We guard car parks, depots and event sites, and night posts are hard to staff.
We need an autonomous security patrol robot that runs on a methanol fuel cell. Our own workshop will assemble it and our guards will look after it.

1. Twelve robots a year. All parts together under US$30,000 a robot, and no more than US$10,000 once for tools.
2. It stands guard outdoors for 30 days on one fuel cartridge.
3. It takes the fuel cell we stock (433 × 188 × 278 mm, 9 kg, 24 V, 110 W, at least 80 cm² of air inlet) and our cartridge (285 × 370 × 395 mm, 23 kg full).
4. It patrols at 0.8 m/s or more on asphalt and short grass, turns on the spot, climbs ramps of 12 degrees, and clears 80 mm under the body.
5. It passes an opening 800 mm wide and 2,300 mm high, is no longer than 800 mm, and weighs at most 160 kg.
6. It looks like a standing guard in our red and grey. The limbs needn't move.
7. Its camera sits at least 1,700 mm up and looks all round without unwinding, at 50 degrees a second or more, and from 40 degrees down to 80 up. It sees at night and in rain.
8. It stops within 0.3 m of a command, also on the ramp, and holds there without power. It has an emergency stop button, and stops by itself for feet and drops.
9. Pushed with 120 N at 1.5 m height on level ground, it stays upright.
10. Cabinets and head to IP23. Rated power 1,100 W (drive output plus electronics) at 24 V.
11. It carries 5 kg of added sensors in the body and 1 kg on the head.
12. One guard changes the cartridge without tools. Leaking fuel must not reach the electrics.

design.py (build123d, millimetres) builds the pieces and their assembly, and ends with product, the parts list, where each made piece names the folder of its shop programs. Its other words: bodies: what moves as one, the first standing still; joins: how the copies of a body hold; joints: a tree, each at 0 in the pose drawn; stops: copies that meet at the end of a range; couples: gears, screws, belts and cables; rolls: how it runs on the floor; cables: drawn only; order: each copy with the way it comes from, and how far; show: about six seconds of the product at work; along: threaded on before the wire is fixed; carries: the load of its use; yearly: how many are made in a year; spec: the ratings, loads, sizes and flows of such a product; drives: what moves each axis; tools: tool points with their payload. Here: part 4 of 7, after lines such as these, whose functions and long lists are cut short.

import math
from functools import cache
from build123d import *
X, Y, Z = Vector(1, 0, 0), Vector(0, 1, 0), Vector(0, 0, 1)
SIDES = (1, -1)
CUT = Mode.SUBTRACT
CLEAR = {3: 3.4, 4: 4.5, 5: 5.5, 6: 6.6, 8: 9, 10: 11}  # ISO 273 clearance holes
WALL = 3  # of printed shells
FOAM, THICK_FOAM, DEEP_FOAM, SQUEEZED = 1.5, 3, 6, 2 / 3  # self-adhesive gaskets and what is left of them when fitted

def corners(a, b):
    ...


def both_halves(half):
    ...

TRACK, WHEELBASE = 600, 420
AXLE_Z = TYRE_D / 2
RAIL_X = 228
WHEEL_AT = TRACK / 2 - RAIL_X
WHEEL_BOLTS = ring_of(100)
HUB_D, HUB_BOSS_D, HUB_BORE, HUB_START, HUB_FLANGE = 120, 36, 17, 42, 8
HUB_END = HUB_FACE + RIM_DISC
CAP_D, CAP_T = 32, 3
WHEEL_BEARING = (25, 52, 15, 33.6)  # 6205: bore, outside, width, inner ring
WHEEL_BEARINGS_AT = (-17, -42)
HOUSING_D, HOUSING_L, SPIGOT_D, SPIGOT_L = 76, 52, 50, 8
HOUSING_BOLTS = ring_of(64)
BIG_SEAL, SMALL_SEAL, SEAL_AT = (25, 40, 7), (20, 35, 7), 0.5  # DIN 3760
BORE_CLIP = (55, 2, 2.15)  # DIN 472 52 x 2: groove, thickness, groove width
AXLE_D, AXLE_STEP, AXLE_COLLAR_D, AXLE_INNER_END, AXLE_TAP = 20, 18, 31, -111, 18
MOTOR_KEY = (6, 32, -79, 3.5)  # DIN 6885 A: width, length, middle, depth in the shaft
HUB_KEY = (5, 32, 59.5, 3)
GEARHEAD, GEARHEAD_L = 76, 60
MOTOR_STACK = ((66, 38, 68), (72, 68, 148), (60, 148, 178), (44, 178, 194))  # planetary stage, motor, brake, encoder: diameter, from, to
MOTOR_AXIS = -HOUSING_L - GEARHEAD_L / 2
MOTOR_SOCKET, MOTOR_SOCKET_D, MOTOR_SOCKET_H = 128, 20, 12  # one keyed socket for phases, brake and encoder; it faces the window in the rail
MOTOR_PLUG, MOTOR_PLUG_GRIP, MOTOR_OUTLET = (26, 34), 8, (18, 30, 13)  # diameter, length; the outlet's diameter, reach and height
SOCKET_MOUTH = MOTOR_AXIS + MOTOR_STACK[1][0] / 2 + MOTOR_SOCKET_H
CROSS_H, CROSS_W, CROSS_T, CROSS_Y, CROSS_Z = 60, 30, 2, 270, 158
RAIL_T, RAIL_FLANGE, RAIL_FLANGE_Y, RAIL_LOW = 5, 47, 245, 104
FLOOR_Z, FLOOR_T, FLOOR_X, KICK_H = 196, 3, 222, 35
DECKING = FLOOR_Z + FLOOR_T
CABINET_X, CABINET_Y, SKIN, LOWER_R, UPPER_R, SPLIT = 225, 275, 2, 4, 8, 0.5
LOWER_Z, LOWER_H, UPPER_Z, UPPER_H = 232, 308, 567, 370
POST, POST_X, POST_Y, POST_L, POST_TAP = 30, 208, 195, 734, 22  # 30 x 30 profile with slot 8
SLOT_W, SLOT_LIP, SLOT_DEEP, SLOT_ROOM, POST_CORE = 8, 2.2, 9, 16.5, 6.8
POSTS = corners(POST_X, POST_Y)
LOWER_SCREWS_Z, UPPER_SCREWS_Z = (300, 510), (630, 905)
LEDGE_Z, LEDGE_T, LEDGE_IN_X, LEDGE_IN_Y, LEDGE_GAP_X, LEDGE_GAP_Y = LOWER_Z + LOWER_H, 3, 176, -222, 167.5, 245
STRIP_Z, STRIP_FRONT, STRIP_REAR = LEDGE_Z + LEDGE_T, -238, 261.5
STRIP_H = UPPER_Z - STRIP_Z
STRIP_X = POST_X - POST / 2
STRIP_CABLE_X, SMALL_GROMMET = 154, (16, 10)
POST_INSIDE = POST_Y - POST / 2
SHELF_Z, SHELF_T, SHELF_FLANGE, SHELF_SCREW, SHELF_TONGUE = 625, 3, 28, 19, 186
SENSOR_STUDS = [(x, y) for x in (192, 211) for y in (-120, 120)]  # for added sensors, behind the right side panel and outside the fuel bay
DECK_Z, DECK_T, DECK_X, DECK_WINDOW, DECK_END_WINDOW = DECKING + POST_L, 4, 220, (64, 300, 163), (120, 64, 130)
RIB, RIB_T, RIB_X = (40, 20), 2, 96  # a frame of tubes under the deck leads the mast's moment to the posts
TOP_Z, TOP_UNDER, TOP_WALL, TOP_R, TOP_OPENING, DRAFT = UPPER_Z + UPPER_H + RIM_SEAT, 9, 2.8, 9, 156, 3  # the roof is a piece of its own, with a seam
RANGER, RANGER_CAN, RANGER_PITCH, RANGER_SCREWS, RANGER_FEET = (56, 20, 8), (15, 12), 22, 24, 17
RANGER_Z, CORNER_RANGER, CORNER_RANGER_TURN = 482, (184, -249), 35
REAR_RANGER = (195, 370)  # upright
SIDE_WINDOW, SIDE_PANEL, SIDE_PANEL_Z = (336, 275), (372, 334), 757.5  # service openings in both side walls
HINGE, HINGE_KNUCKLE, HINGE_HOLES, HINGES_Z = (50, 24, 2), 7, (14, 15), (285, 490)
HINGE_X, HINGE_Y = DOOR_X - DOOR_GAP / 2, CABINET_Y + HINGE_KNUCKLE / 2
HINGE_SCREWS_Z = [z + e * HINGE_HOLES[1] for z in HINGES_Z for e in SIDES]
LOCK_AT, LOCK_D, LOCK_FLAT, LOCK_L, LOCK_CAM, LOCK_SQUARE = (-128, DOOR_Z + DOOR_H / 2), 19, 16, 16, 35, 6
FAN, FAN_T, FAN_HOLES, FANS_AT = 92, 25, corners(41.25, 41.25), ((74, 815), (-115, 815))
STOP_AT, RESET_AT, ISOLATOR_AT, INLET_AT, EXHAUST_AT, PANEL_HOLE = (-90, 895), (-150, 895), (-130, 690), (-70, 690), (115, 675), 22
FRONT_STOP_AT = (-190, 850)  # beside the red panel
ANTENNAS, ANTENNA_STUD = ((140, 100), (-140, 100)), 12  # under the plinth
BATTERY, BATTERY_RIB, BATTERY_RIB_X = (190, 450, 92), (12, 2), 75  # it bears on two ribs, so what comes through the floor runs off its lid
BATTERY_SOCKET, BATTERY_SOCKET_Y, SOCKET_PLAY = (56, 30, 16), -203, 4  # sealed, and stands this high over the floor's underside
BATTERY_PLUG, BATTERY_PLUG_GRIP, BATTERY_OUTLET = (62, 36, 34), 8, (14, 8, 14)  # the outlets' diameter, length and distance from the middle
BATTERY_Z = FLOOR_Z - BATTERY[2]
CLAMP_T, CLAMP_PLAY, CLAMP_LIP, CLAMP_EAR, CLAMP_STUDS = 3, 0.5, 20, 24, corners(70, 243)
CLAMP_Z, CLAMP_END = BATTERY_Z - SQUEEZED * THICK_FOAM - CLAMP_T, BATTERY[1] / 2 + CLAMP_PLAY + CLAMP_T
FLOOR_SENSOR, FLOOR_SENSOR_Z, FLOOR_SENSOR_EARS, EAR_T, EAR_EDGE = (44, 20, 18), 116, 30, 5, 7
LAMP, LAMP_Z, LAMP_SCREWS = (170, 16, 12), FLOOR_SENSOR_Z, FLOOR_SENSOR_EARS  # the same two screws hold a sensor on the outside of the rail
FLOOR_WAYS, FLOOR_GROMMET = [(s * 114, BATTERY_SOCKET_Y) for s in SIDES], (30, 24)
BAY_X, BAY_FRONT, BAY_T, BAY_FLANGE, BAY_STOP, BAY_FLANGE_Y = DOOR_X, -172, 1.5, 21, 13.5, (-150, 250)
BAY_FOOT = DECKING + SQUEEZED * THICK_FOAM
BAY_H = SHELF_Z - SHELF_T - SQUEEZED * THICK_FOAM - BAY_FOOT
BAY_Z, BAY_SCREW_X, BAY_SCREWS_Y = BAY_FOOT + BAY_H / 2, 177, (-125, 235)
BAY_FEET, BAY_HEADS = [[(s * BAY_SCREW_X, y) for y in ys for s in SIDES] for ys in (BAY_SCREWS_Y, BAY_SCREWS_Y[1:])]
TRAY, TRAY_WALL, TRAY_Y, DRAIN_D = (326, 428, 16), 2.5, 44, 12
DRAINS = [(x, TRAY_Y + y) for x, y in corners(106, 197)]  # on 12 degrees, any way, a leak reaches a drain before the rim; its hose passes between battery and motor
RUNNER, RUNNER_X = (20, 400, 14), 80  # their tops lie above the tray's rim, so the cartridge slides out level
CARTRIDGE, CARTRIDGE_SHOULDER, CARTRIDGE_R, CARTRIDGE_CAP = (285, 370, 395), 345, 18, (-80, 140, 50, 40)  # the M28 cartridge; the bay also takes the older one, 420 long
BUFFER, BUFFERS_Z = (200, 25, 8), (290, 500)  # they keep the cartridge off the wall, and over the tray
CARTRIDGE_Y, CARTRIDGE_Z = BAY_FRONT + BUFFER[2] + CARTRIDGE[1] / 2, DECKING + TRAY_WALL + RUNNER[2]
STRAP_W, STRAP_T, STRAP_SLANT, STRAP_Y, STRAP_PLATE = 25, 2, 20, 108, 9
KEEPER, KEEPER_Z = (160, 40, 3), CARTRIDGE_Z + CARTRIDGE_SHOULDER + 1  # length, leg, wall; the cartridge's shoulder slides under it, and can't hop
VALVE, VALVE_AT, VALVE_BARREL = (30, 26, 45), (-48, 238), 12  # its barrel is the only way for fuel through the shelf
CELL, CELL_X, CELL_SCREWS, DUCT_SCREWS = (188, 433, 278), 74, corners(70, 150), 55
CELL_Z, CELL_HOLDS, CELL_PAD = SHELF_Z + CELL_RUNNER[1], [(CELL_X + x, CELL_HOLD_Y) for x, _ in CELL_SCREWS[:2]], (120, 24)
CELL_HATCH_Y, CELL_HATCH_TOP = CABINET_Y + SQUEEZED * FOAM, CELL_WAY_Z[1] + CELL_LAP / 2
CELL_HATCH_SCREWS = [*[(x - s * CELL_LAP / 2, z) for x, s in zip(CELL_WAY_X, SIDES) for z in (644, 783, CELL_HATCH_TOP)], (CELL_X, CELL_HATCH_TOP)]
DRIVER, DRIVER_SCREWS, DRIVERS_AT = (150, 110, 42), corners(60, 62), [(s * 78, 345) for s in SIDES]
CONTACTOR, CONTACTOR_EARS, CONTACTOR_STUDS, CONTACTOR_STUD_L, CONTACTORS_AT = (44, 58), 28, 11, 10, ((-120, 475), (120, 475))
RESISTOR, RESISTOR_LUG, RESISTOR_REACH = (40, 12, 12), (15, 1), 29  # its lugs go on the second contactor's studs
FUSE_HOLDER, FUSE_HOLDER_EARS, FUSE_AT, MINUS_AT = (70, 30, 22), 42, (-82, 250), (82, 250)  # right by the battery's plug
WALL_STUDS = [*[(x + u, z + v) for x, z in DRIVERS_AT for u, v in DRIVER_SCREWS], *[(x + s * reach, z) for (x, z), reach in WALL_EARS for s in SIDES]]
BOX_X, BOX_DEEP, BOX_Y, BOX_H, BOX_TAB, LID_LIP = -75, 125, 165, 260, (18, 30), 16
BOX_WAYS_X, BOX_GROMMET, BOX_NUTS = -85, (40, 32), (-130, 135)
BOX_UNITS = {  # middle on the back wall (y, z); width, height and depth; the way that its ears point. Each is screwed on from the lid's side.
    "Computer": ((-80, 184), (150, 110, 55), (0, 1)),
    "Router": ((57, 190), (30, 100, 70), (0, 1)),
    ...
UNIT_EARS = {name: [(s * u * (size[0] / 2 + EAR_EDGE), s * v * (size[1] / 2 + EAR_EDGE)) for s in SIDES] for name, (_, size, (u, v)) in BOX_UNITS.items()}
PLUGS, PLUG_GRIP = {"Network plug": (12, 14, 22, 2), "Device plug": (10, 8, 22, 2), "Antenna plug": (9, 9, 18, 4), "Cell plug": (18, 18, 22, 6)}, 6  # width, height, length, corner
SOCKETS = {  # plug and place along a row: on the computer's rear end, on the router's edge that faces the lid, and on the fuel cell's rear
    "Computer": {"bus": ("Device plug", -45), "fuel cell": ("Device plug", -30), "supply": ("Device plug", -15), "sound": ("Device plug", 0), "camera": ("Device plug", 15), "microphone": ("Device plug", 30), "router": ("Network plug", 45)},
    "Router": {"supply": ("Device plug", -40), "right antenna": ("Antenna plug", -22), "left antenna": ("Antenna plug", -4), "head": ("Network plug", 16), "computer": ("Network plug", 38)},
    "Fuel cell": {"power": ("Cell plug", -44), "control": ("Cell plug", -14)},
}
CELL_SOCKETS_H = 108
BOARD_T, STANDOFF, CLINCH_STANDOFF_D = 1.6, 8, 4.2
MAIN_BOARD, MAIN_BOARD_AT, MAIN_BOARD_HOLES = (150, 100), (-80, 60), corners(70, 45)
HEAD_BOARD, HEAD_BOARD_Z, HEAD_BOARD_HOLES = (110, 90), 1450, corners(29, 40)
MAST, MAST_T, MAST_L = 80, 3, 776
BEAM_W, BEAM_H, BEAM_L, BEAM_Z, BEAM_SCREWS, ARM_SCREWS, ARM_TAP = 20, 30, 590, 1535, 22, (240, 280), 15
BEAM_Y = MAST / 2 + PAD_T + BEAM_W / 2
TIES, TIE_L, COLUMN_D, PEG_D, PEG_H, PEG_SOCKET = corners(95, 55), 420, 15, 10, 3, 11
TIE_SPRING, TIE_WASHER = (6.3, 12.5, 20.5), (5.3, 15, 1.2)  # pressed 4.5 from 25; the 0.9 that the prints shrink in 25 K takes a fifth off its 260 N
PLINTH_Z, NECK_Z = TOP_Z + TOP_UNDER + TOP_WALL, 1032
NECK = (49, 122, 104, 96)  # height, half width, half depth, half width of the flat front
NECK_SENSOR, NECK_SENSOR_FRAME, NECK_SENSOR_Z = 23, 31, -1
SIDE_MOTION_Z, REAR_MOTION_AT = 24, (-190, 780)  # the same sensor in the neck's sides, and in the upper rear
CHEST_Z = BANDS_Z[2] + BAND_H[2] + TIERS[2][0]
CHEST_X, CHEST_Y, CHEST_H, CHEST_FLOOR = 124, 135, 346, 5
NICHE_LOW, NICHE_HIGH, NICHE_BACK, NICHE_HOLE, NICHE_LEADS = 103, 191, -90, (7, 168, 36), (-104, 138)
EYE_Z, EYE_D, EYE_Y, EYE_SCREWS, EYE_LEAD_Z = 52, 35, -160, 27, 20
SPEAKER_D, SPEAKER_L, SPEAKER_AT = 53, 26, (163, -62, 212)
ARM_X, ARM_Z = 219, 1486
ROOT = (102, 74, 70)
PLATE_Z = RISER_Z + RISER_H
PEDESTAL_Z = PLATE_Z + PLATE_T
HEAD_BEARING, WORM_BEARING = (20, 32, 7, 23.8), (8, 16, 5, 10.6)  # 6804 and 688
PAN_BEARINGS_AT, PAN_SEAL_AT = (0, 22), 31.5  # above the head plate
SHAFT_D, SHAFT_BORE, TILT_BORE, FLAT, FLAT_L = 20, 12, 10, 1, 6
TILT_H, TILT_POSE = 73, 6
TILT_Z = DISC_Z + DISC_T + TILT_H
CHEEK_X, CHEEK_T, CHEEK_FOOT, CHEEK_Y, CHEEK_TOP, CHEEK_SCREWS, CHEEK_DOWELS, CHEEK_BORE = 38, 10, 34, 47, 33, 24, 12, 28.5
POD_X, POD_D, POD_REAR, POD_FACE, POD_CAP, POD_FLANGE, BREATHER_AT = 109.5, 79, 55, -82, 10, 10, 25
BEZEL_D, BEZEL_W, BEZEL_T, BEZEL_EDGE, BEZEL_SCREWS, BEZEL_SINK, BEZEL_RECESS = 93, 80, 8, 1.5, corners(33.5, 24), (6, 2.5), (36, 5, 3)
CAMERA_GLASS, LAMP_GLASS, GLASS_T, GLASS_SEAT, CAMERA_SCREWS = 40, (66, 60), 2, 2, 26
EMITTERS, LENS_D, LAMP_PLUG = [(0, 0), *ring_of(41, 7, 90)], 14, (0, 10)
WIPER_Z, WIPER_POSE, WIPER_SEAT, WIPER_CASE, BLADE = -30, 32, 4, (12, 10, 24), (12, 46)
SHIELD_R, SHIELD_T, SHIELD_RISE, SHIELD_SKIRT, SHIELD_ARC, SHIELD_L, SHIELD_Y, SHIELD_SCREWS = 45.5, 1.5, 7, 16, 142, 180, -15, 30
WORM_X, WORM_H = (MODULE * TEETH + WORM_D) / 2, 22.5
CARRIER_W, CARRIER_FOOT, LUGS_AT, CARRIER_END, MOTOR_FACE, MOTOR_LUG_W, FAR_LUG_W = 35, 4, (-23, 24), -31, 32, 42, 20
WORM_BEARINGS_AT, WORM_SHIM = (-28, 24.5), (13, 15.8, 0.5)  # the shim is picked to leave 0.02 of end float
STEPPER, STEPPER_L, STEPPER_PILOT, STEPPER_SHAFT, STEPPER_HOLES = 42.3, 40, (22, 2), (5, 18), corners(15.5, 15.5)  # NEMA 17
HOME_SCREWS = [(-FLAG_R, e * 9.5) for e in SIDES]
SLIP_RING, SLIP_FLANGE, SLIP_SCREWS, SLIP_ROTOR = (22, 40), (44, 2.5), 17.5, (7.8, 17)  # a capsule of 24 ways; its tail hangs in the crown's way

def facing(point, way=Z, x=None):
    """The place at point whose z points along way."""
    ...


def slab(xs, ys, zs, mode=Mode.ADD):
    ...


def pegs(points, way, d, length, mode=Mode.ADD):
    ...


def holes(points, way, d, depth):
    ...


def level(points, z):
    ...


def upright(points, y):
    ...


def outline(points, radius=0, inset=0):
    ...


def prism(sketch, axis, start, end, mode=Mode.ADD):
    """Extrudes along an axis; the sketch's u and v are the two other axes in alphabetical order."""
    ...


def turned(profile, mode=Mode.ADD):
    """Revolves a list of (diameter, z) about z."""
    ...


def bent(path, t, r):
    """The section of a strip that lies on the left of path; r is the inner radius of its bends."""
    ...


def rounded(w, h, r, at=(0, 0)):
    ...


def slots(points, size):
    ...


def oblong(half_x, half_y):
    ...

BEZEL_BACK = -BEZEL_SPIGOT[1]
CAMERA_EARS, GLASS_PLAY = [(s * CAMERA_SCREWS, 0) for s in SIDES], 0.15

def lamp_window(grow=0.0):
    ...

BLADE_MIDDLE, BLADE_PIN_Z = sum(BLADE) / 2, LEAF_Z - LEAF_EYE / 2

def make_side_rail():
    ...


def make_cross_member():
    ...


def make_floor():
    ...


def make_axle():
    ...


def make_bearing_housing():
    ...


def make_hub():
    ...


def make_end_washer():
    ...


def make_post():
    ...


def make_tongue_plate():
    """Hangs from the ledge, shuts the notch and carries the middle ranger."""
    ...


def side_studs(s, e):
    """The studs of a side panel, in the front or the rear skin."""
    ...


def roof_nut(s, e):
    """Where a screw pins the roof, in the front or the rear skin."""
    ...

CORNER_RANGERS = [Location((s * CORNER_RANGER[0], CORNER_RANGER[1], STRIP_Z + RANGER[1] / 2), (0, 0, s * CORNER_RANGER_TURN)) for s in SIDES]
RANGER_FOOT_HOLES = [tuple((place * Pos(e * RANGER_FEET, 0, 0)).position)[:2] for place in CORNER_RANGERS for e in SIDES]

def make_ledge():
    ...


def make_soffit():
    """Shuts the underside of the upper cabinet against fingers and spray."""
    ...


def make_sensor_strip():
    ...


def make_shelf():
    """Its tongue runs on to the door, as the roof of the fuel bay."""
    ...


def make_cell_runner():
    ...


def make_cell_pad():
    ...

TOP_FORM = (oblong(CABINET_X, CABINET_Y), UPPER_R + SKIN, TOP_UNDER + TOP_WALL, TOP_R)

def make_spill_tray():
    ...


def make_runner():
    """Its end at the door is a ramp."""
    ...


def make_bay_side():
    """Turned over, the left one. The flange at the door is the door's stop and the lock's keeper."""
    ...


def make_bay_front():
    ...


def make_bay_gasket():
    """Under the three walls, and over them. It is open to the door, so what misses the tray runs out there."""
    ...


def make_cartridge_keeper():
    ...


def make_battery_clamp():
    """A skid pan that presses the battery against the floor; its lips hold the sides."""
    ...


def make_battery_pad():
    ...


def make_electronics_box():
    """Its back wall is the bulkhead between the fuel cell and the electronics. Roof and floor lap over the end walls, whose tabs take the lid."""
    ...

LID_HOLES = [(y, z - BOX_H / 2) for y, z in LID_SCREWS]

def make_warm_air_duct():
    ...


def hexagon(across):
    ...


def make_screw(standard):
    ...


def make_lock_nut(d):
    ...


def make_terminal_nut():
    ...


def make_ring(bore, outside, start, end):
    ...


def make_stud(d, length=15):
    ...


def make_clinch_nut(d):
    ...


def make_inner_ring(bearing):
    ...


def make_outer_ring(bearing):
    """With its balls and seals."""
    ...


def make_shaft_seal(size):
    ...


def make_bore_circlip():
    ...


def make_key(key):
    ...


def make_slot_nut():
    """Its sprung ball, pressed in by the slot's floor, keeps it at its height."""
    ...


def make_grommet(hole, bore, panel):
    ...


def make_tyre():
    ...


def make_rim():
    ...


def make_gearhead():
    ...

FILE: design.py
def make_gearhead_output():
    with BuildPart() as sleeve:
        add(make_ring(AXLE_D, 35, -HOUSING_L - GEARHEAD_L, WHEEL_BEARINGS_AT[1] - 1))
        slab((0, AXLE_D / 2 + 2.8), (-MOTOR_KEY[0] / 2, MOTOR_KEY[0] / 2), (-HOUSING_L - GEARHEAD_L, 0), CUT)  # DIN 6885
    return sleeve.part


def motor_can(k):
    d, start, end = MOTOR_STACK[k]
    with BuildPart() as can:
        pegs([(start, 0, MOTOR_AXIS)], X, d, end - start)
        chamfer(can.edges().filter_by(GeomType.CIRCLE), 2)
    return can.part


def make_wheel_motor():
    with BuildPart() as motor:
        add(motor_can(1))
        pegs([(MOTOR_SOCKET, 0, SOCKET_MOUTH)], -Z, MOTOR_SOCKET_D, MOTOR_SOCKET_H + 4)
    return motor.part


def make_motor_plug():
    """The socket's mouth lies at z = 0."""
    (d, length), (outlet, reach, high) = MOTOR_PLUG, MOTOR_OUTLET
    with BuildPart() as plug:
        pegs([(0, 0, -MOTOR_PLUG_GRIP)], Z, d, length)
        fillet(plug.edges().filter_by(GeomType.CIRCLE).sort_by(Axis.Z)[-1], 3)
        pegs([(0, 0, high)], X, outlet, reach)
        holes([(0, 0, 0)], -Z, MOTOR_SOCKET_D, MOTOR_PLUG_GRIP)
    return plug.part


def make_wheel_brake():
    return motor_can(2)


def make_wheel_encoder():
    return motor_can(3)


def make_stepper():
    with BuildPart() as motor:
        slab((-STEPPER / 2, STEPPER / 2), (-STEPPER / 2, STEPPER / 2), (-STEPPER_L, 0))
        chamfer(motor.edges().filter_by(Axis.Z), 3)
        pegs([(0, 0, 0)], Z, *STEPPER_PILOT)
        holes([(0, 0, 1)], Z, 12, 1)
        holes([(0, 0, 1)], -Z, STEPPER_SHAFT[0] + 0.1, STEPPER_L - 4)
        holes(level(STEPPER_HOLES, 0), -Z, 3, 4.5)
    return motor.part


def make_stepper_shaft():
    d, length = STEPPER_SHAFT
    with BuildPart() as shaft:
        pegs([(0, 0, length)], -Z, d - 0.02, length + STEPPER_L - 5.1)
        slab((-d, d), (d / 2 - 0.5, d), (length - 12, length), CUT)
    return shaft.part


def make_home_sensor():
    with BuildPart() as fork:
        slab((-4.5, 4.5), (-12.5, 12.5), (0, 2.5))
        for s in SIDES:
            slab((s * 2, s * 4.5), (-3, 3), (0, 12))
        holes([(0, y, 0) for _, y in HOME_SCREWS], Z, CLEAR[3], 2.5)
    return fork.part


def make_slip_ring():
    with BuildPart() as stator:
        pegs([(0, 0, 0)], -Z, *SLIP_RING)
        prism(rounded(SLIP_RING[0] + 4, SLIP_FLANGE[0], 10), "z", 0, SLIP_FLANGE[1])
        holes([(0, 0, SLIP_FLANGE[1])], -Z, SLIP_ROTOR[0] + 0.1, SLIP_RING[1] - 2)
        holes([(0, s * SLIP_SCREWS, 0) for s in SIDES], Z, CLEAR[3], SLIP_FLANGE[1])
    return stator.part


def make_slip_rotor():
    return make_ring(0, SLIP_ROTOR[0], 5 - SLIP_RING[1], SLIP_ROTOR[1])


def make_rotor_sleeve():
    """A soft coupling between the slip ring's rotor and the spindle's bore."""
    return make_ring(SLIP_ROTOR[0] - 0.3, SHAFT_BORE + 0.5, SLIP_ROTOR[1] - 8, SLIP_ROTOR[1])


def make_wiper_motor():
    with BuildPart() as motor:
        prism(rounded(*WIPER_CASE[:2], 1.5), "z", -WIPER_CASE[2], 0)
        holes([(0, 0, 0)], -Z, 3.1, 8)
    return motor.part


def make_wiper_shaft():
    with BuildPart() as shaft:
        pegs([(0, 0, -7.9)], Z, 3, 17.9)
        slab((1, 2), (-2, 2), (2, 10), CUT)
    return shaft.part


def make_wiper_blade():
    """The arm presses its lip 0.1 onto the glass."""
    with BuildPart() as blade:
        prism(outline([(-1.5, 0), (1.5, 0), (0.4, -2.1), (-0.4, -2.1)]), "x", *BLADE)
    return blade.part


# Bought units: supply, controls and the fittings of the rear wall
def make_battery():
    (width, length, high), (rib, rise) = BATTERY, BATTERY_RIB
    with BuildPart() as battery:
        prism(rounded(width, length, 8), "z", 0, high - rise)
        fillet(battery.faces().sort_by(Axis.Z)[0].edges(), 4)
        for s in SIDES:
            prism(rounded(rib, length - 2 * rib, 4, (s * BATTERY_RIB_X, 0)), "z", high - rise, high)
        prism(rounded(*BATTERY_SOCKET[:2], 6, (0, BATTERY_SOCKET_Y)), "z", high - rise, high + BATTERY_SOCKET[2])
    return battery.part


def make_battery_plug():
    """Its hood goes over the socket, whose mouth lies at z = 0."""
    (width, deep, high), (d, length, x) = BATTERY_PLUG, BATTERY_OUTLET
    with BuildPart() as plug:
        prism(rounded(width, deep, 9), "z", -BATTERY_PLUG_GRIP, high - BATTERY_PLUG_GRIP)
        fillet(plug.faces().sort_by(Axis.Z)[-1].edges(), 3)
        pegs([(s * x, 0, d) for s in SIDES], -Y, d, deep / 2 + length)
        prism(rounded(*BATTERY_SOCKET[:2], 6), "z", -BATTERY_PLUG_GRIP, 0, CUT)
    return plug.part


def make_cartridge_buffer():
    with BuildPart() as buffer:
        prism(rounded(*BUFFER[:2], 3), "z", 0, BUFFER[2])
    return buffer.part


def make_fuel_valve():
    with BuildPart() as valve:
        prism(rounded(*VALVE[:2], 4), "z", 0, VALVE[2])
        pegs([(0, 0, 0)], -Z, VALVE_BARREL, 12)
    return valve.part


def plug_tongue(kind):
    width, high, _, corner = PLUGS[kind]
    return rounded(width - 2, high - 2, corner - 1)


def make_plug(kind):
    width, high, length, corner = PLUGS[kind]
    with BuildPart() as plug:
        prism(rounded(width, high, corner), "z", 0, length)
        prism(plug_tongue(kind), "z", -PLUG_GRIP, 0)
    return plug.part


def socket_seat(name, socket):
    """The mouth of a socket, on its unit; a row runs along the seat's x."""
    along = SOCKETS[name][socket][1]
    if name == "Fuel cell":
        return facing((along, CELL[1] / 2, CELL_SOCKETS_H), Y)
    width, _, deep = BOX_UNITS[name][1]
    return facing((-width / 2, along, deep / 2), -X, Y) if name == "Computer" else facing((0, along, deep), Z, Y)


def socket_holes(name):
    for socket, (kind, _) in SOCKETS.get(name, {}).items():
        extrude(socket_seat(name, socket) * plug_tongue(kind), amount=-PLUG_GRIP, mode=CUT)


def make_cartridge():
    width, length, high = CARTRIDGE
    x, y, d, tall = CARTRIDGE_CAP
    with BuildPart() as can:
        slab((-width / 2, width / 2), (-length / 2, length / 2), (0, CARTRIDGE_SHOULDER))
        fillet(can.edges(), CARTRIDGE_R)
        pegs([(x, y, CARTRIDGE_SHOULDER)], Z, d, tall)  # cap and adapter
        prism(outline([(0, CARTRIDGE_SHOULDER), (15, high), (150, high), (165, CARTRIDGE_SHOULDER)]), "x", -13, 13)  # handle
        prism(rounded(110, 34, 10, (82.5, CARTRIDGE_SHOULDER + 18)), "x", -13, 13, CUT)
    return can.part


def make_cartridge_strap():
    """Draws the cartridge against the front wall. Its buckle lies at the door."""
    slant, reach = math.radians(STRAP_SLANT), CARTRIDGE_R + STRAP_T
    rear = CARTRIDGE_Y + CARTRIDGE[1] / 2 + STRAP_T
    corner = CARTRIDGE[0] / 2 - CARTRIDGE_R + reach * (1 - math.sin(slant)) / math.cos(slant)
    half = [(BAY_X, STRAP_Y - 10), (BAY_X, rear - (BAY_X - corner) / math.tan(slant)), (corner, rear)]
    with BuildPart() as strap:
        prism(bent(both_halves(half), STRAP_T, CARTRIDGE_R), "z", -STRAP_W / 2, STRAP_W / 2)
        for s in SIDES:
            slab((s * (BAY_X - STRAP_PLATE), s * BAY_X), (STRAP_Y - 10, STRAP_Y + 10), (-STRAP_W / 2, STRAP_W / 2))
        slab((-20, 20), (rear, rear + 9), (-STRAP_W / 2 - 3, STRAP_W / 2 + 3))  # cam buckle
        holes([(-BAY_X, STRAP_Y, 0)], X, 6, 2 * BAY_X)
    return strap.part


def make_drain():
    with BuildPart() as drain:
        panel_body(20, 1, 20, DRAIN_D)
        holes([(0, 0, 1)], -Z, 8, 21)
    return drain.part


CELL_OUTLET = FANS_AT[0][1] - CELL_Z


def make_fuel_cell():
    width, length, high = CELL
    with BuildPart() as cell:
        slab((-width / 2, width / 2), (-length / 2, length / 2), (0, high))
        fillet(cell.edges().filter_by(Axis.Y).group_by(Axis.Z)[-1], 25)
        fillet([edge for edge in cell.faces().sort_by(Axis.Y)[0].edges() if edge.center().Z > 1], 8)
        socket_holes("Fuel cell")
        for z in range(60, 220, 16):  # air intake
            slab((-65, 65), (-length / 2, 5 - length / 2), (z, z + 8), CUT)
        holes([(0, length / 2, CELL_OUTLET)], -Y, FAN - 8, 20)
        holes(level(CELL_SCREWS, 0), Z, 6, 14)
        holes([(s * DUCT_SCREWS, length / 2, CELL_OUTLET) for s in SIDES], -Y, 4, 10)
    return cell.part


def finned(size, fins):
    width, high, deep = size
    prism(rounded(width, high, 3), "z", 0, deep)
    if fins:
        with Locations((0, 0, deep)), GridLocations((width - 12) / fins, 0, fins, 1):
            Box((width - 12) / fins / 2, high, deep / 2, mode=CUT)


def box_unit(name, fins=0):
    size, ends = BOX_UNITS[name][1], UNIT_EARS[name]
    with BuildPart() as unit:
        finned(size, fins)
        prism(rounded(*[2 * (reach + EAR_EDGE - 1) if reach else across for reach, across in zip(ends[0], size)], 3), "z", 0, EAR_T)
        holes(level(ends, 0), Z, CLEAR[4], EAR_T)
        socket_holes(name)
    return unit.part


def make_computer():
    return box_unit("Computer", 14)


def make_router():
    return box_unit("Router")


def make_converter():
    return box_unit("Converter")


def make_amplifier():
    return box_unit("Amplifier")


def make_safety_relay():
    return box_unit("Safety relay")


def make_fuse_block():
    return box_unit("Service fuses")


def ears(reach, width):
    """A foot with a hole at each end."""
    prism(rounded(2 * reach + 12, width, 4), "z", 0, EAR_T)
    holes([(s * reach, 0, 0) for s in SIDES], Z, CLEAR[4], EAR_T)


def make_fuse_holder():
    """With its cover; the minus bar has the same case."""
    with BuildPart() as unit:
        ears(FUSE_HOLDER_EARS, FUSE_HOLDER[1])
        finned(FUSE_HOLDER, 0)
    return unit.part


CONTACTOR_FACE = CONTACTOR[1] - CONTACTOR_STUD_L
TERMINALS = [(s * CONTACTOR_STUDS, 0) for s in SIDES]


def make_contactor():
    with BuildPart() as unit:
        ears(CONTACTOR_EARS, CONTACTOR[0])
        pegs([(0, 0, 0)], Z, CONTACTOR[0], CONTACTOR_FACE)
        pegs(level(TERMINALS, CONTACTOR_FACE), Z, 8, CONTACTOR_STUD_L)
    return unit.part


def make_precharge_resistor():
    (length, width, high), (lug, t) = RESISTOR, RESISTOR_LUG
    with BuildPart() as unit:
        prism(rounded(length, width, 2, (0, -RESISTOR_REACH)), "z", 0, high)
        for x, _ in TERMINALS:
            prism(rounded(lug, RESISTOR_REACH + lug / 2, 6, (x, lug / 4 - RESISTOR_REACH / 2)), "z", 0, t)
        holes(level(TERMINALS, 0), Z, 8.4, t)
    return unit.part


def make_floor_sensor():
    with BuildPart() as unit:
        ears(FLOOR_SENSOR_EARS, FLOOR_SENSOR[1])
        finned(FLOOR_SENSOR, 0)
        prism(slots([(0, 0)], (32, 10)), "z", FLOOR_SENSOR[2] - 1, FLOOR_SENSOR[2], CUT)
    return unit.part


def make_motor_driver():
    with BuildPart() as unit:
        finned(DRIVER, 12)
        prism(rounded(DRIVER[0], 2 * DRIVER_SCREWS[-1][1] + 14, 3), "z", 0, EAR_T)
        holes(level(DRIVER_SCREWS, 0), Z, CLEAR[4], EAR_T)
    return unit.part


def make_underbody_lamp():
    with BuildPart() as lamp:
        prism(rounded(LAMP[0], LAMP[1], 4), "z", 0, LAMP[2])
        holes([(s * LAMP_SCREWS, 0, 0) for s in SIDES], Z, 4, 9)
    return lamp.part


def make_fan():
    with BuildPart() as fan:
        prism(rounded(FAN, FAN, 4), "z", 0, FAN_T)
        holes([(0, 0, 0)], Z, FAN - 4, FAN_T)
        holes(level(FAN_HOLES, 0), Z, CLEAR[4], FAN_T)
        pegs([(0, 0, 0)], Z, 37, FAN_T - 1)
        with Locations((0, 0, 1.5)):
            Box(FAN - 2, 4, 3)
            Box(4, FAN - 2, 3)
        with Locations(*[Rot(0, 0, 360 * k / 7) * Pos(28, 0, 14) * Rot(40, 0, 0) for k in range(7)]):
            Box(26, 20, 1.2)
    return fan.part


def panel_body(collar, high, behind, d=PANEL_HOLE):
    """The collar and threaded barrel of a part that sits in one round hole."""
    pegs([(0, 0, 0)], Z, collar, high)
    pegs([(0, 0, 0)], -Z, d, behind)


def make_panel_nut(d):
    with BuildPart() as nut:
        prism(hexagon(round(1.25 * d) + 1), "z", 0, 4)
        holes([(0, 0, 0)], Z, d, 4)
    return nut.part


def make_stop_body():
    with BuildPart() as body:
        panel_body(29.5, 11, 45)
        holes([(0, 0, 11)], -Z, 18.2, 6)
    return body.part


def make_stop_head():
    with BuildPart() as head:
        pegs([(0, 0, 20)], Z, 40, 19)
        fillet(head.edges().filter_by(GeomType.CIRCLE).sort_by(Axis.Z)[-1], 9)
        pegs([(0, 0, 10)], Z, 18, 10)
    return head.part


def make_reset_button():
    with BuildPart() as button:
        panel_body(29.5, 10, 40)
        pegs([(0, 0, 10)], Z, 22, 1.5)
    return button.part


def make_isolator():
    with BuildPart() as switch:
        panel_body(40, 8, 45)
        slab((-4, 4), (-18, 18), (8, 24))
    return switch.part


def make_charge_inlet():
    with BuildPart() as inlet:
        panel_body(30, 12, 30)
        holes([(0, 0, 12)], -Z, 22, 9)
    return inlet.part


def make_antenna():
    with BuildPart() as antenna:
        panel_body(48, 16, 10, ANTENNA_STUD)
        fillet(antenna.edges().filter_by(GeomType.CIRCLE).sort_by(Axis.Z)[-1], 8)
    return antenna.part


def make_hinge_leaf(side):
    """The pin lies along y; side 1 is the fixed leaf."""
    length, width, t = HINGE
    knuckles = [(-length / 2, -8.4), (8.4, length / 2)] if side > 0 else [(-8.2, 8.2)]
    with BuildPart() as leaf:
        slab((side * (HINGE_KNUCKLE / 2 + 0.3), side * width), (-length / 2, length / 2), (-HINGE_KNUCKLE / 2, t - HINGE_KNUCKLE / 2))
        for start, end in knuckles:
            pegs([(0, start, 0)], Y, HINGE_KNUCKLE, end - start)
            slab((0, side * width), (start, end), (-HINGE_KNUCKLE / 2, t - HINGE_KNUCKLE / 2))
        pegs([(0, -length / 2, 0)], Y, 3 if side > 0 else 3.1, length, Mode.ADD if side > 0 else CUT)
        holes([(side * HINGE_HOLES[0], e * HINGE_HOLES[1], 0) for e in SIDES], -Z, CLEAR[4], HINGE_KNUCKLE)
    return leaf.part


def make_lock_barrel():
    with BuildPart() as barrel:
        pegs([(0, 0, 0)], -Z, LOCK_D, LOCK_L - 0.2)
        Box(LOCK_D, LOCK_FLAT, 2 * LOCK_L, mode=Mode.INTERSECT)
        pegs([(0, 0, 0)], Z, 23, 2.5)
        holes([(0, 0, 2.5)], -Z, 13.1, 2 * LOCK_L)
    return barrel.part


def make_lock_plug():
    with BuildPart() as plug:
        pegs([(0, 0, 2.5)], -Z, 13, LOCK_L + 2.5)
        slab((-1.1, 1.1), (-3.9, 3.9), (-9, 2.5), CUT)
        prism(outline(oblong(LOCK_SQUARE / 2, LOCK_SQUARE / 2)), "z", 0.2 - LOCK_L - SKIN, -LOCK_L)
        holes([(0, 0, -LOCK_L - SKIN)], Z, 4, 7.5)
    return plug.part


def make_lock_cam():
    with BuildPart() as cam:
        with BuildSketch():
            SlotCenterPoint(((LOCK_CAM - 8) / 2, 0), (0, 0), 16)
            Rectangle(LOCK_SQUARE + 0.1, LOCK_SQUARE + 0.1, mode=CUT)
        extrude(amount=SKIN)
    return cam.part


# Bought units: sensors
def make_ranger():
    width, high, deep = RANGER
    with BuildPart() as ranger:
        slab((-width / 2, width / 2), (-deep / 2, deep / 2), (-high / 2, high / 2))
        cans = [(s * RANGER_PITCH / 2, -deep / 2, 0) for s in SIDES]
        pegs(cans, -Y, *RANGER_CAN)
        holes([(x, y - RANGER_CAN[1], 0) for x, y, _ in cans], Y, RANGER_CAN[0] - 4, 3)
        holes([(s * RANGER_SCREWS, -deep / 2, 0) for s in SIDES], Y, 3, deep - 1)
        holes([(s * RANGER_FEET, 0, -high / 2) for s in SIDES], Z, 3, 7)
    return ranger.part


def make_motion_sensor():
    with BuildPart() as sensor:
        prism(rounded(NECK_SENSOR, NECK_SENSOR, 1), "z", -16, 2.5)
    return sensor.part


def make_sensor_frame():
    with BuildPart() as frame:
        prism(rounded(NECK_SENSOR_FRAME, NECK_SENSOR_FRAME, 2), "z", 0, 2)
        prism(rounded(NECK_SENSOR, NECK_SENSOR, 1), "z", 0, 2, CUT)
    return frame.part


def make_microphone():
    with BuildPart() as microphone:
        prism(rounded(10, 10, 2), "z", 0, 22)
        holes([(0, 0, 22)], -Z, 6, 1)
    return microphone.part


def make_speaker():
    with BuildPart() as speaker:
        turned([(0, -SPEAKER_L), (SPEAKER_D - 13, -SPEAKER_L), (SPEAKER_D - 13, -12), (SPEAKER_D, -9), (SPEAKER_D, -1), (SPEAKER_D - 2, 0), (SPEAKER_D - 9, 0), (SPEAKER_D - 12, -2), (32, -2), (32, -5), (0, -5)])
    return speaker.part


def make_speaker_cone():
    with BuildPart() as cone:
        turned([(0, -5), (31, -5), (31, -1), (27, -1), (14, -4), (10, -2), (0, -1.5)])
    return cone.part


def camera(body, reach, lens):
    """Looks along z; its ears lie behind z = 0."""
    with BuildPart() as unit:
        prism(rounded(body[0], body[0], 4), "z", -body[1], 0)
        prism(rounded(2 * reach + 8, 10, 2), "z", -2, 0)
        pegs([(0, 0, 0)], Z, *lens)
        holes([(0, 0, lens[1])], -Z, lens[0] - 6, 1.5)
        holes([(s * reach, 0, 0) for s in SIDES], -Z, CLEAR[3] - 0.2, 2)
    return unit.part


CHEST_CAMERA, ZOOM_CAMERA = (38, 16), (40, 60)


def make_chest_camera():
    return camera(CHEST_CAMERA, EYE_SCREWS, (26, 10))


def make_zoom_camera():
    return camera(ZOOM_CAMERA, CAMERA_SCREWS, (34, 5 - BEZEL_BACK))


def make_window(window):
    with BuildPart() as glass:
        prism(window(), "z", BEZEL_T - GLASS_T, BEZEL_T)
    return glass.part


def make_lens_array():
    """Eight collimators in one moulding, from just above the board to the window."""
    start, end = BEZEL_BACK + 2, BEZEL_T - GLASS_T
    with BuildPart() as lenses:
        prism(lamp_window(-GLASS_SEAT - GLASS_PLAY), "z", start, end)
        with Locations(*level(EMITTERS, end)):
            Cone(3, LENS_D / 2, end - start, align=(Align.CENTER, Align.CENTER, Align.MAX), mode=CUT)
    return lenses.part


# Where the pieces stand
def at(places, piece):
    return [place * piece for place in places]


def seats(points, way=Z, x=None):
    return [facing(point, way, x) for point in points]


def within(frames, places):
    return [frame * place for frame in frames for place in places]


def stacked(*heights):
    return [Pos(0, 0, z) for z in heights]


def screws(name, places):
    return at(places, make_screw(SCREWS[name]))


SCREWS = {
    "Post screw": "ISO4762 M8x25", "Deck screw": "ISO7380 M8x20", "Housing screw": "ISO4762 M6x65", "End screw": "ISO4762 M6x16", "Wheel bolt": "ISO4017 M10x16", "Lamp screw": "ISO4762 M4x16",
    "Bay screw": "ISO7380 M5x10", "Shelf screw": "ISO7380 M5x16", "Strap screw": "ISO4762 M6x10", "Frame screw": "ISO7380 M6x10", "Ranger screw": "ISO7380 M3x8", "Cell screw": "ISO10642 M6x16",
    "Runner screw": "ISO4762 M6x16", "Cell hatch screw": "ISO7380 M4x10", "Roof screw": "ISO7380 M4x20",
    "Duct screw": "ISO4762 M4x10", "Box screw": "ISO4762 M5x10", "Unit screw": "ISO4762 M4x10", "Board screw": "ISO7380 M3x6", "Lid screw": "ISO7380 M4x10", "Mast bolt": "ISO4017 M10x30",
    "Panel screw": "TAPPING 4.2x13", "Fan screw": "ISO4762 M4x40", "Hinge screw": "ISO7380 M4x10", "Cam screw": "ISO7380 M4x6", "Block screw": "TAPPING 4.2x13", "Eye screw": "TAPPING 2.9x9.5",
    "Wing screw": "TAPPING 4.2x13", "Beam screw": "ISO4762 M6x30", "Hood screw": "ISO7380 M3x8", "Hatch screw": "TAPPING 4.2x13", "Arm screw": "ISO4762 M6x20", "Shoulder screw": "TAPPING 4.2x13",
    "Cover screw": "TAPPING 4.2x13", "Collar screw": "TAPPING 4.2x13", "Damper screw": "ISO7380 M6x12", "Slip ring screw": "TAPPING 2.9x9.5", "Bracket screw": "ISO4762 M4x10", "Plate screw": "ISO7380 M5x20",
    "Pedestal screw": "ISO10642 M4x12", "Pedestal side screw": "ISO7380 M3x6", "Pan housing screw": "ISO10642 M4x10", "Spindle screw": "ISO10642 M4x12", "Cheek screw": "ISO7380 M5x20",
    "Carrier screw": "ISO4762 M4x12", "Stepper screw": "ISO4762 M3x12", "Clutch set screw": "ISO4026 M4x5", "Home screw": "ISO7380 M3x6", "Shell screw": "ISO4762 M4x16",
    "Seam screw": "TAPPING 2.9x19", "Pod screw": "ISO4026 M6x8", "Bezel screw": "ISO7380 M3x10", "Shield screw": "ISO7380 M3x10", "Camera screw": "ISO7380 M3x6", "Lamp board screw": "ISO7380 M3x6",
}
HERE, HALF_TURN = Location(), Rot(0, 0, 180)
PAIR = [HERE, HALF_TURN]  # the right copy, then the left
STATIONS = corners(1, 1)  # front right, front left, rear right, rear left
WHEELS = [facing((s * RAIL_X, e * WHEELBASE / 2, AXLE_Z), X * s, Y * -e) for s, e in STATIONS]
TYRES = seats(level(corners(TRACK / 2, WHEELBASE / 2), AXLE_Z), -X, -Z)
MOTOR_PLUGS = within(WHEELS, [Pos(MOTOR_SOCKET, 0, SOCKET_MOUTH)])
WHEEL_BEARINGS = within(WHEELS, stacked(*WHEEL_BEARINGS_AT))
AXLE_ENDS = within(WHEELS, [Pos(0, 0, HUB_END), facing((0, 0, -HOUSING_L - GEARHEAD_L), -Z)])
STRIP_MIDDLE, BOX_MIDDLE, BOX_WALL, BAY_WALL = STRIP_Z + STRIP_H / 2, BOX_X + BOX_WAYS_X / 2, BOX_X - SKIN, BAY_FRONT - SKIN
CLAMP_ENDS = [facing((0, e * CLAMP_END, FLOOR_SENSOR_Z), Y * e) for e in (-1, 1)]
SENSOR_EARS = within(CLAMP_ENDS, [Pos(s * FLOOR_SENSOR_EARS, 0, 0) for s in SIDES])
RAIL_SIDES = [facing((s * (RAIL_X + RAIL_T), 0, FLOOR_SENSOR_Z), X * s) for s in SIDES]
BATTERY_MOUTH = Pos(0, BATTERY_SOCKET_Y, FLOOR_Z + BATTERY_SOCKET[2])
WALL_SEATS = seats(upright(WALL_STUDS, BAY_WALL), -Y)
CONTACTOR_FACES = seats(upright(CONTACTORS_AT, BAY_WALL - CONTACTOR_FACE), -Y)
SKIN_RANGERS = [Pos(0, 2 * SKIN + RANGER[2] / 2 - CABINET_Y, RANGER_Z), *[Pos(s * REAR_RANGER[0], CABINET_Y - SKIN - RANGER[2] / 2, REAR_RANGER[1]) * Rot(0, 90, 180) for s in SIDES]]
SIDE_WALLS = [facing((s * CABINET_X, 0, SIDE_PANEL_Z), X * s) for s in SIDES]
SIDE_SEATS = [facing((x, y, UPPER_Z + z), X * s) for e in (-1, 1) for s in SIDES for x, y, z in side_studs(s, e)]
FAN_WALLS = seats([(x, y, z) for (x, z), y in zip(FANS_AT, (CELL_HATCH_Y + SKIN, CABINET_Y))], Y)  # on the fuel cell's hatch, and on the rear skin
FAN_SEATS = within(FAN_WALLS, seats(level(FAN_HOLES, 0)))
CELL_HATCH_SEATS = seats(upright(CELL_HATCH_SCREWS, CABINET_Y), Y)
STOPS = seats(upright([STOP_AT], CABINET_Y), Y) + seats(upright([FRONT_STOP_AT], -CABINET_Y), -Y)  # rear, front
ROOF_SEATS = [facing((x, y, UPPER_Z + z), X * s) for s, e in STATIONS for x, y, z in roof_nut(s, e)]
POST_SEATS = [  # the face of the post, the way that it looks, and the sheet on it
    *[((s * (CABINET_X - SKIN), e * POST_Y, z), X * s, SKIN) for heights in (LOWER_SCREWS_Z, UPPER_SCREWS_Z) for s, e in STATIONS for z in heights],
    *[((s * STRIP_X, e * POST_Y, STRIP_MIDDLE), X * -s, SKIN) for s, e in STATIONS],
    *[((s * POST_X, e * POST_INSIDE, SHELF_Z - SHELF_SCREW), Y * -e, SHELF_T) for s, e in STATIONS],
]
UNITS = {name: facing((BOX_WALL, y, SHELF_Z + z), -X, -Y) for name, ((y, z), _, _) in BOX_UNITS.items()} | {"Fuel cell": Pos(CELL_X, 0, CELL_Z)}
PLUGGED = {kind: [(name, socket) for name, row in SOCKETS.items() for socket in row if row[socket][0] == kind] for kind in PLUGS}
PLUG_SEATS = {kind: [UNITS[name] * socket_seat(name, socket) for name, socket in sockets] for kind, sockets in PLUGGED.items()}
MAIN = facing((BOX_WALL - STANDOFF, MAIN_BOARD_AT[0], SHELF_Z + MAIN_BOARD_AT[1]), -X, -Y)
HEAD = facing((0, MAST / 2 + STANDOFF, HEAD_BOARD_Z), Y, -X)
BOARD_HOLES = [*within([MAIN], seats(level(MAIN_BOARD_HOLES, 0))), *within([HEAD], seats(level(HEAD_BOARD_HOLES, 0)))]
BOX_MOUTH = facing((BOX_X - BOX_DEEP, 0, SHELF_Z + BOX_H / 2), -X)
LID_SEATS = within([BOX_MOUTH], seats(level(LID_HOLES, 0)))
HINGE_SEATS = seats([(HINGE_X + s * HINGE_HOLES[0], CABINET_Y, z) for s in SIDES for z in HINGE_SCREWS_Z], Y)
BEHIND_SKIN = [facing((0, 0, -SKIN), -Z)]

HINGES = seats([(HINGE_X, HINGE_Y, z) for z in HINGES_Z], Y)
LOCK = facing((LOCK_AT[0], CABINET_Y, LOCK_AT[1]), Y, -X)
TOP_FACE, CHEST, COVER_Z = TOP_Z + TOP_FORM[2], Pos(0, 0, CHEST_Z), CHEST_Z + CHEST_H
TIE_NUT_Z, M5_WASHER, FELT_WASHER = CHEST_Z + CHEST_FLOOR + 3, (5.3, 10, 1), (3, 8, 2.5)
TIE_SEATS, TIE_SPRING_END = seats(level(TIES, TIE_NUT_Z)), TIE_WASHER[2] + TIE_SPRING[2]
SPEAKERS = seats([(s * SPEAKER_AT[0], SPEAKER_AT[1], CHEST_Z + SPEAKER_AT[2]) for s in SIDES], -Y)
NECK_FACE = facing((0, -NECK[2], NECK_Z + NECK_SENSOR_Z), -Y)
MOTION_SENSORS = [NECK_FACE, *[facing((s * NECK[1], 0, NECK_Z + SIDE_MOTION_Z), X * s) for s in SIDES], facing((REAR_MOTION_AT[0], CABINET_Y, REAR_MOTION_AT[1]), Y)]  # front, right, left, rear
MICROPHONE = (-4, -108, CHEST_Z + NICHE_LOW + 5)
ARMS = within(PAIR, [Pos(ARM_X, 0, ARM_Z)])
ARM_SEATS = seats([(s * x, BEAM_Y, ARM_Z + ROOT[2]) for s in SIDES for x in ARM_SCREWS])
PEDESTAL, TILT = Pos(0, 0, PEDESTAL_Z), Location((0, 0, TILT_Z), (TILT_POSE, 0, 0))
TILT_AXIS = TILT * facing((0, 0, 0), X)
CHEEKS = within(PAIR, [facing((CHEEK_X, 0, TILT_Z), X)])
SHELLS = within(PAIR, stacked(TILT_Z))
STAGES = [facing((0, 0, PLATE_Z), -Z), facing((-CHEEK_X, 0, TILT_Z), X)]  # pan, tilt
GEARS = [STAGES[0] * Pos(0, 0, WORM_H), TILT_AXIS * Pos(0, 0, WORM_H - CHEEK_X)]
WORMS = within(STAGES, [facing((WORM_X, 0, WORM_H), -Y)])
STEPPERS = within(WORMS, [facing((0, 0, MOTOR_FACE), -Z, -X)])
WORM_BEARINGS = within(WORMS, stacked(*WORM_BEARINGS_AT))
HEAD_BEARINGS = [*within([PEDESTAL], stacked(*PAN_BEARINGS_AT)), *within(CHEEKS, stacked(CHEEK_T - HEAD_BEARING[2]))]
PODS = within([TILT, TILT * Rot(0, 180, 0)], [Pos(POD_X, 0, 0)])  # camera, lamp
CAMERA_FACE, LAMP_FACE = [pod * facing((0, POD_FACE, 0), -Y) for pod in PODS]
POD_AXES = within(PODS, [facing((0, 0, 0), -Y)])
SHIELDS = [TILT * Pos(s * POD_X, SHIELD_Y, 0) * turn for s, turn in zip(SIDES, PAIR)]
SHIELD_SEATS = within(SHIELDS, seats([(POD_D / 2, s * SHIELD_SCREWS, 0) for s in SIDES], X))
WIPER_MOTOR = CAMERA_FACE * Pos(0, WIPER_Z, WIPER_SEAT)
WIPER = WIPER_MOTOR * Rot(0, 0, WIPER_POSE)
WIPER_ARM = WIPER * Pos(0, 0, BEZEL_T - WIPER_SEAT + 2)
BLADE_PIVOT = WIPER_ARM * facing((BLADE_MIDDLE, 0, BLADE_PIN_Z), Y)

if __name__ == "__main__":
    assembly = Compound(children=[
        *at(within(PAIR, [Pos(RAIL_X, 0, AXLE_Z)]), make_side_rail()),  # Side rail
        *at(within(PAIR, [Pos(0, -CROSS_Y, CROSS_Z)]), make_cross_member()),  # Cross member
        *at(stacked(FLOOR_Z), make_floor()),  # Floor
        *at(seats(level(BAY_FEET, FLOOR_Z), -Z), make_clinch_nut(5)),  # Floor nut
        *at(seats(level(FLOOR_WAYS, FLOOR_Z)), make_grommet(*FLOOR_GROMMET, FLOOR_T)),  # Floor grommet
        *at(seats(level(POSTS, DECKING)), make_post()),  # Post
        *screws("Post screw", seats(level(POSTS, FLOOR_Z - RAIL_T), -Z)),  # Post screw
        *at([facing(Vector(p) - way * SLOT_LIP, way, Z) for p, way, _ in POST_SEATS], make_slot_nut()),  # Slot nut
        *screws("Frame screw", [facing(Vector(p) + way * sheet, way) for p, way, sheet in POST_SEATS]),  # Frame screw
        *at(WHEELS, make_bearing_housing()),  # Bearing housing
        *at(WHEELS, make_axle()),  # Axle
        *at(WHEEL_BEARINGS, make_inner_ring(WHEEL_BEARING)),  # Axle inner ring
        *at(WHEEL_BEARINGS, make_outer_ring(WHEEL_BEARING)),  # Axle outer ring
        *at(within(WHEELS, stacked(WHEEL_BEARINGS_AT[1] - BORE_CLIP[1])), make_bore_circlip()),  # Bore circlip
        *at(within(WHEELS, stacked(SEAL_AT)), make_shaft_seal(BIG_SEAL)),  # Axle seal
        *at(within(WHEELS, [facing((AXLE_D / 2 - MOTOR_KEY[3], 0, MOTOR_KEY[2]), X, Z)]), make_key(MOTOR_KEY)),  # Motor key
        *at(within(WHEELS, [facing((HUB_BORE / 2 - HUB_KEY[3], 0, HUB_KEY[2]), X, Z)]), make_key(HUB_KEY)),  # Hub key
        *at(WHEELS, make_gearhead()),  # Gearhead
        *at(WHEELS, make_gearhead_output()),  # Gearhead output
        *at(WHEELS, make_wheel_motor()),  # Wheel motor
        *at(WHEELS, make_wheel_brake()),  # Wheel brake
        *at(WHEELS, make_wheel_encoder()),  # Wheel encoder
        *at(MOTOR_PLUGS, make_motor_plug()),  # Motor plug
        *screws("Housing screw", within(WHEELS, seats(level(HOUSING_BOLTS, RAIL_T)))),  # Housing screw
        *at(WHEELS, make_hub()),  # Hub
        *at(AXLE_ENDS, make_end_washer()),  # End washer
        *screws("End screw", within(AXLE_ENDS, stacked(CAP_T))),  # End screw
        *at(within(WHEELS, stacked(WHEEL_AT)), make_rim()),  # Rim
        *at(TYRES, make_tyre()),  # Tyre
        *screws("Wheel bolt", within(WHEELS, seats(level(WHEEL_BOLTS, HUB_END)))),  # Wheel bolt
        *at([facing((s * RAIL_X, 0, LAMP_Z), X * -s) for s in SIDES], make_underbody_lamp()),  # Underbody lamp
        *screws("Lamp screw", within(RAIL_SIDES, [Pos(e * LAMP_SCREWS, 0, EAR_T) for e in SIDES])),  # Lamp screw
        *at(stacked(BATTERY_Z), make_battery()),  # Battery
        *at([BATTERY_MOUTH], make_battery_plug()),  # Battery plug
        *at(stacked(CLAMP_Z), make_battery_clamp()),  # Battery clamp
        *at(stacked(CLAMP_Z + CLAMP_T), make_battery_pad()),  # Battery pad
        *at(seats(level(CLAMP_STUDS, DECKING), -Z), make_stud(6)),  # Clamp stud
        *at(seats(level(CLAMP_STUDS, FLOOR_Z - CLAMP_T), -Z), make_lock_nut(6)),  # Clamp nut
        *at(CLAMP_ENDS + RAIL_SIDES, make_floor_sensor()),  # Floor sensor
        *at(within(SENSOR_EARS, stacked(-CLAMP_T)), make_stud(4)),  # Underside stud
        *at(within(SENSOR_EARS, stacked(EAR_T)), make_lock_nut(4)),  # Underside nut
        *at([Pos(BAY_X, 0, BAY_Z), facing((-BAY_X, 0, BAY_Z), -Z, -X)], make_bay_side()),  # Bay side
        *at([Pos(0, BAY_FRONT, BAY_Z)], make_bay_front()),  # Bay front
        *at([Pos(0, BAY_FRONT, KEEPER_Z)], make_cartridge_keeper()),  # Cartridge keeper
        *at(seats([(0, BAY_FRONT, z) for z in BUFFERS_Z], Y), make_cartridge_buffer()),  # Cartridge buffer
        *at(stacked(DECKING, SHELF_Z - SHELF_T - THICK_FOAM), make_bay_gasket()),  # Bay gasket
        *screws("Bay screw", seats(level(BAY_FEET, BAY_FOOT + BAY_T))),  # Bay screw
        *at(seats(upright(DRIVERS_AT, BAY_WALL), -Y), make_motor_driver()),  # Motor driver
        *at(seats(upright(CONTACTORS_AT, BAY_WALL), -Y), make_contactor()),  # Contactor
        *at(CONTACTOR_FACES[1:], make_precharge_resistor()),  # Precharge resistor
        *at([face * Pos(*place, lug) for face, lug in zip(CONTACTOR_FACES, (0, RESISTOR_LUG[1])) for place in TERMINALS], make_terminal_nut()),  # Terminal nut
        *at(seats(upright([FUSE_AT], BAY_WALL), -Y), make_fuse_holder()),  # Fuse holder
        *at(seats(upright([MINUS_AT], BAY_WALL), -Y), make_fuse_holder()),  # Minus bar
        *at(within(WALL_SEATS, stacked(-SKIN)), make_stud(4)),  # Wall stud
        *at(within(WALL_SEATS, stacked(EAR_T)), make_lock_nut(4)),  # Wall nut
        *at([facing((0, TRAY_Y, DECKING + TRAY[2]), -Z)], make_spill_tray()),  # Spill tray
        *at([Pos(s * RUNNER_X, TRAY_Y, DECKING + TRAY_WALL) for s in SIDES], make_runner()),  # Runner
        *at(seats(level(DRAINS, DECKING + TRAY_WALL)), make_drain()),  # Drain
        *at(seats(level(DRAINS, FLOOR_Z), -Z), make_panel_nut(DRAIN_D)),  # Drain nut
        *at([Pos(0, CARTRIDGE_Y, CARTRIDGE_Z)], make_cartridge()),  # Cartridge
        *at(stacked(BAY_Z), make_cartridge_strap()),  # Cartridge strap
        *screws("Strap screw", [facing((s * (BAY_X + BAY_T), STRAP_Y, BAY_Z), X * s) for s in SIDES]),  # Strap screw
        *at(stacked(LEDGE_Z), make_ledge()),  # Ledge
        *at([Pos(0, SKIN - CABINET_Y, LEDGE_Z)], make_tongue_plate()),  # Tongue plate
        *at([Pos(0, 0, STRIP_MIDDLE), facing((0, 0, STRIP_MIDDLE), -Z, -X)], make_sensor_strip()),  # Sensor strip
        *at(stacked(UPPER_Z), make_soffit()),  # Soffit
        *at(seats([(s * STRIP_CABLE_X, STRIP_FRONT, STRIP_MIDDLE) for s in SIDES], Y), make_grommet(*SMALL_GROMMET, SKIN)),  # Strip grommet
        *at(CORNER_RANGERS + SKIN_RANGERS, make_ranger()),  # Ranger
        *screws("Ranger screw", [*seats(level(RANGER_FOOT_HOLES, LEDGE_Z), -Z), *within(SKIN_RANGERS, seats([(s * RANGER_SCREWS, -RANGER[2] / 2 - SKIN, 0) for s in SIDES], -Y))]),  # Ranger screw
        *at(seats(level(SENSOR_STUDS, SHELF_Z - SHELF_T)), make_stud(4)),  # Sensor stud
        *at(stacked(SHELF_Z), make_shelf()),  # Shelf
        *screws("Shelf screw", seats(level(BAY_HEADS, SHELF_Z))),  # Shelf screw
        *at(seats(level(BAY_HEADS, BAY_FOOT + BAY_H - BAY_T), -Z), make_lock_nut(5)),  # Shelf nut
        *at(seats(level([VALVE_AT], SHELF_Z)), make_fuel_valve()),  # Fuel valve
        *at(seats(level([VALVE_AT], SHELF_Z - SHELF_T), -Z), make_panel_nut(VALVE_BARREL)),  # Valve nut
        *at([UNITS["Fuel cell"]], make_fuel_cell()),  # Fuel cell
        *at([Pos(x, 0, SHELF_Z) for x, _ in CELL_HOLDS], make_cell_runner()),  # Cell runner
        *screws("Cell screw", seats([(CELL_X + x, y, SHELF_Z) for x, y in CELL_SCREWS], -Z)),  # Cell screw
        *at(seats(level(CELL_HOLDS, SHELF_Z - SHELF_T), -Z), make_clinch_nut(6)),  # Runner nut
        *screws("Runner screw", seats(level(CELL_HOLDS, CELL_Z))),  # Runner screw
        *at([facing((CELL_X, -POST_Y, DECK_Z - RIB[1]), -Z)], make_cell_pad()),  # Cell pad
        *at([facing((CELL_X, CELL[1] / 2, CELL_Z + CELL_OUTLET), Y)], make_warm_air_duct()),  # Warm air duct
        *screws("Duct screw", seats([(CELL_X + s * DUCT_SCREWS, CELL[1] / 2 + WALL, CELL_Z + CELL_OUTLET) for s in SIDES], Y)),  # Duct screw
        *at([Pos(BOX_X, 0, SHELF_Z)], make_electronics_box()),  # Electronics box
        *at(seats([(BOX_MIDDLE, y, SHELF_Z + SKIN) for y in BOX_NUTS]), make_clinch_nut(5)),  # Box nut
        *screws("Box screw", seats([(BOX_MIDDLE, y, SHELF_Z - SHELF_T) for y in BOX_NUTS], -Z)),  # Box screw
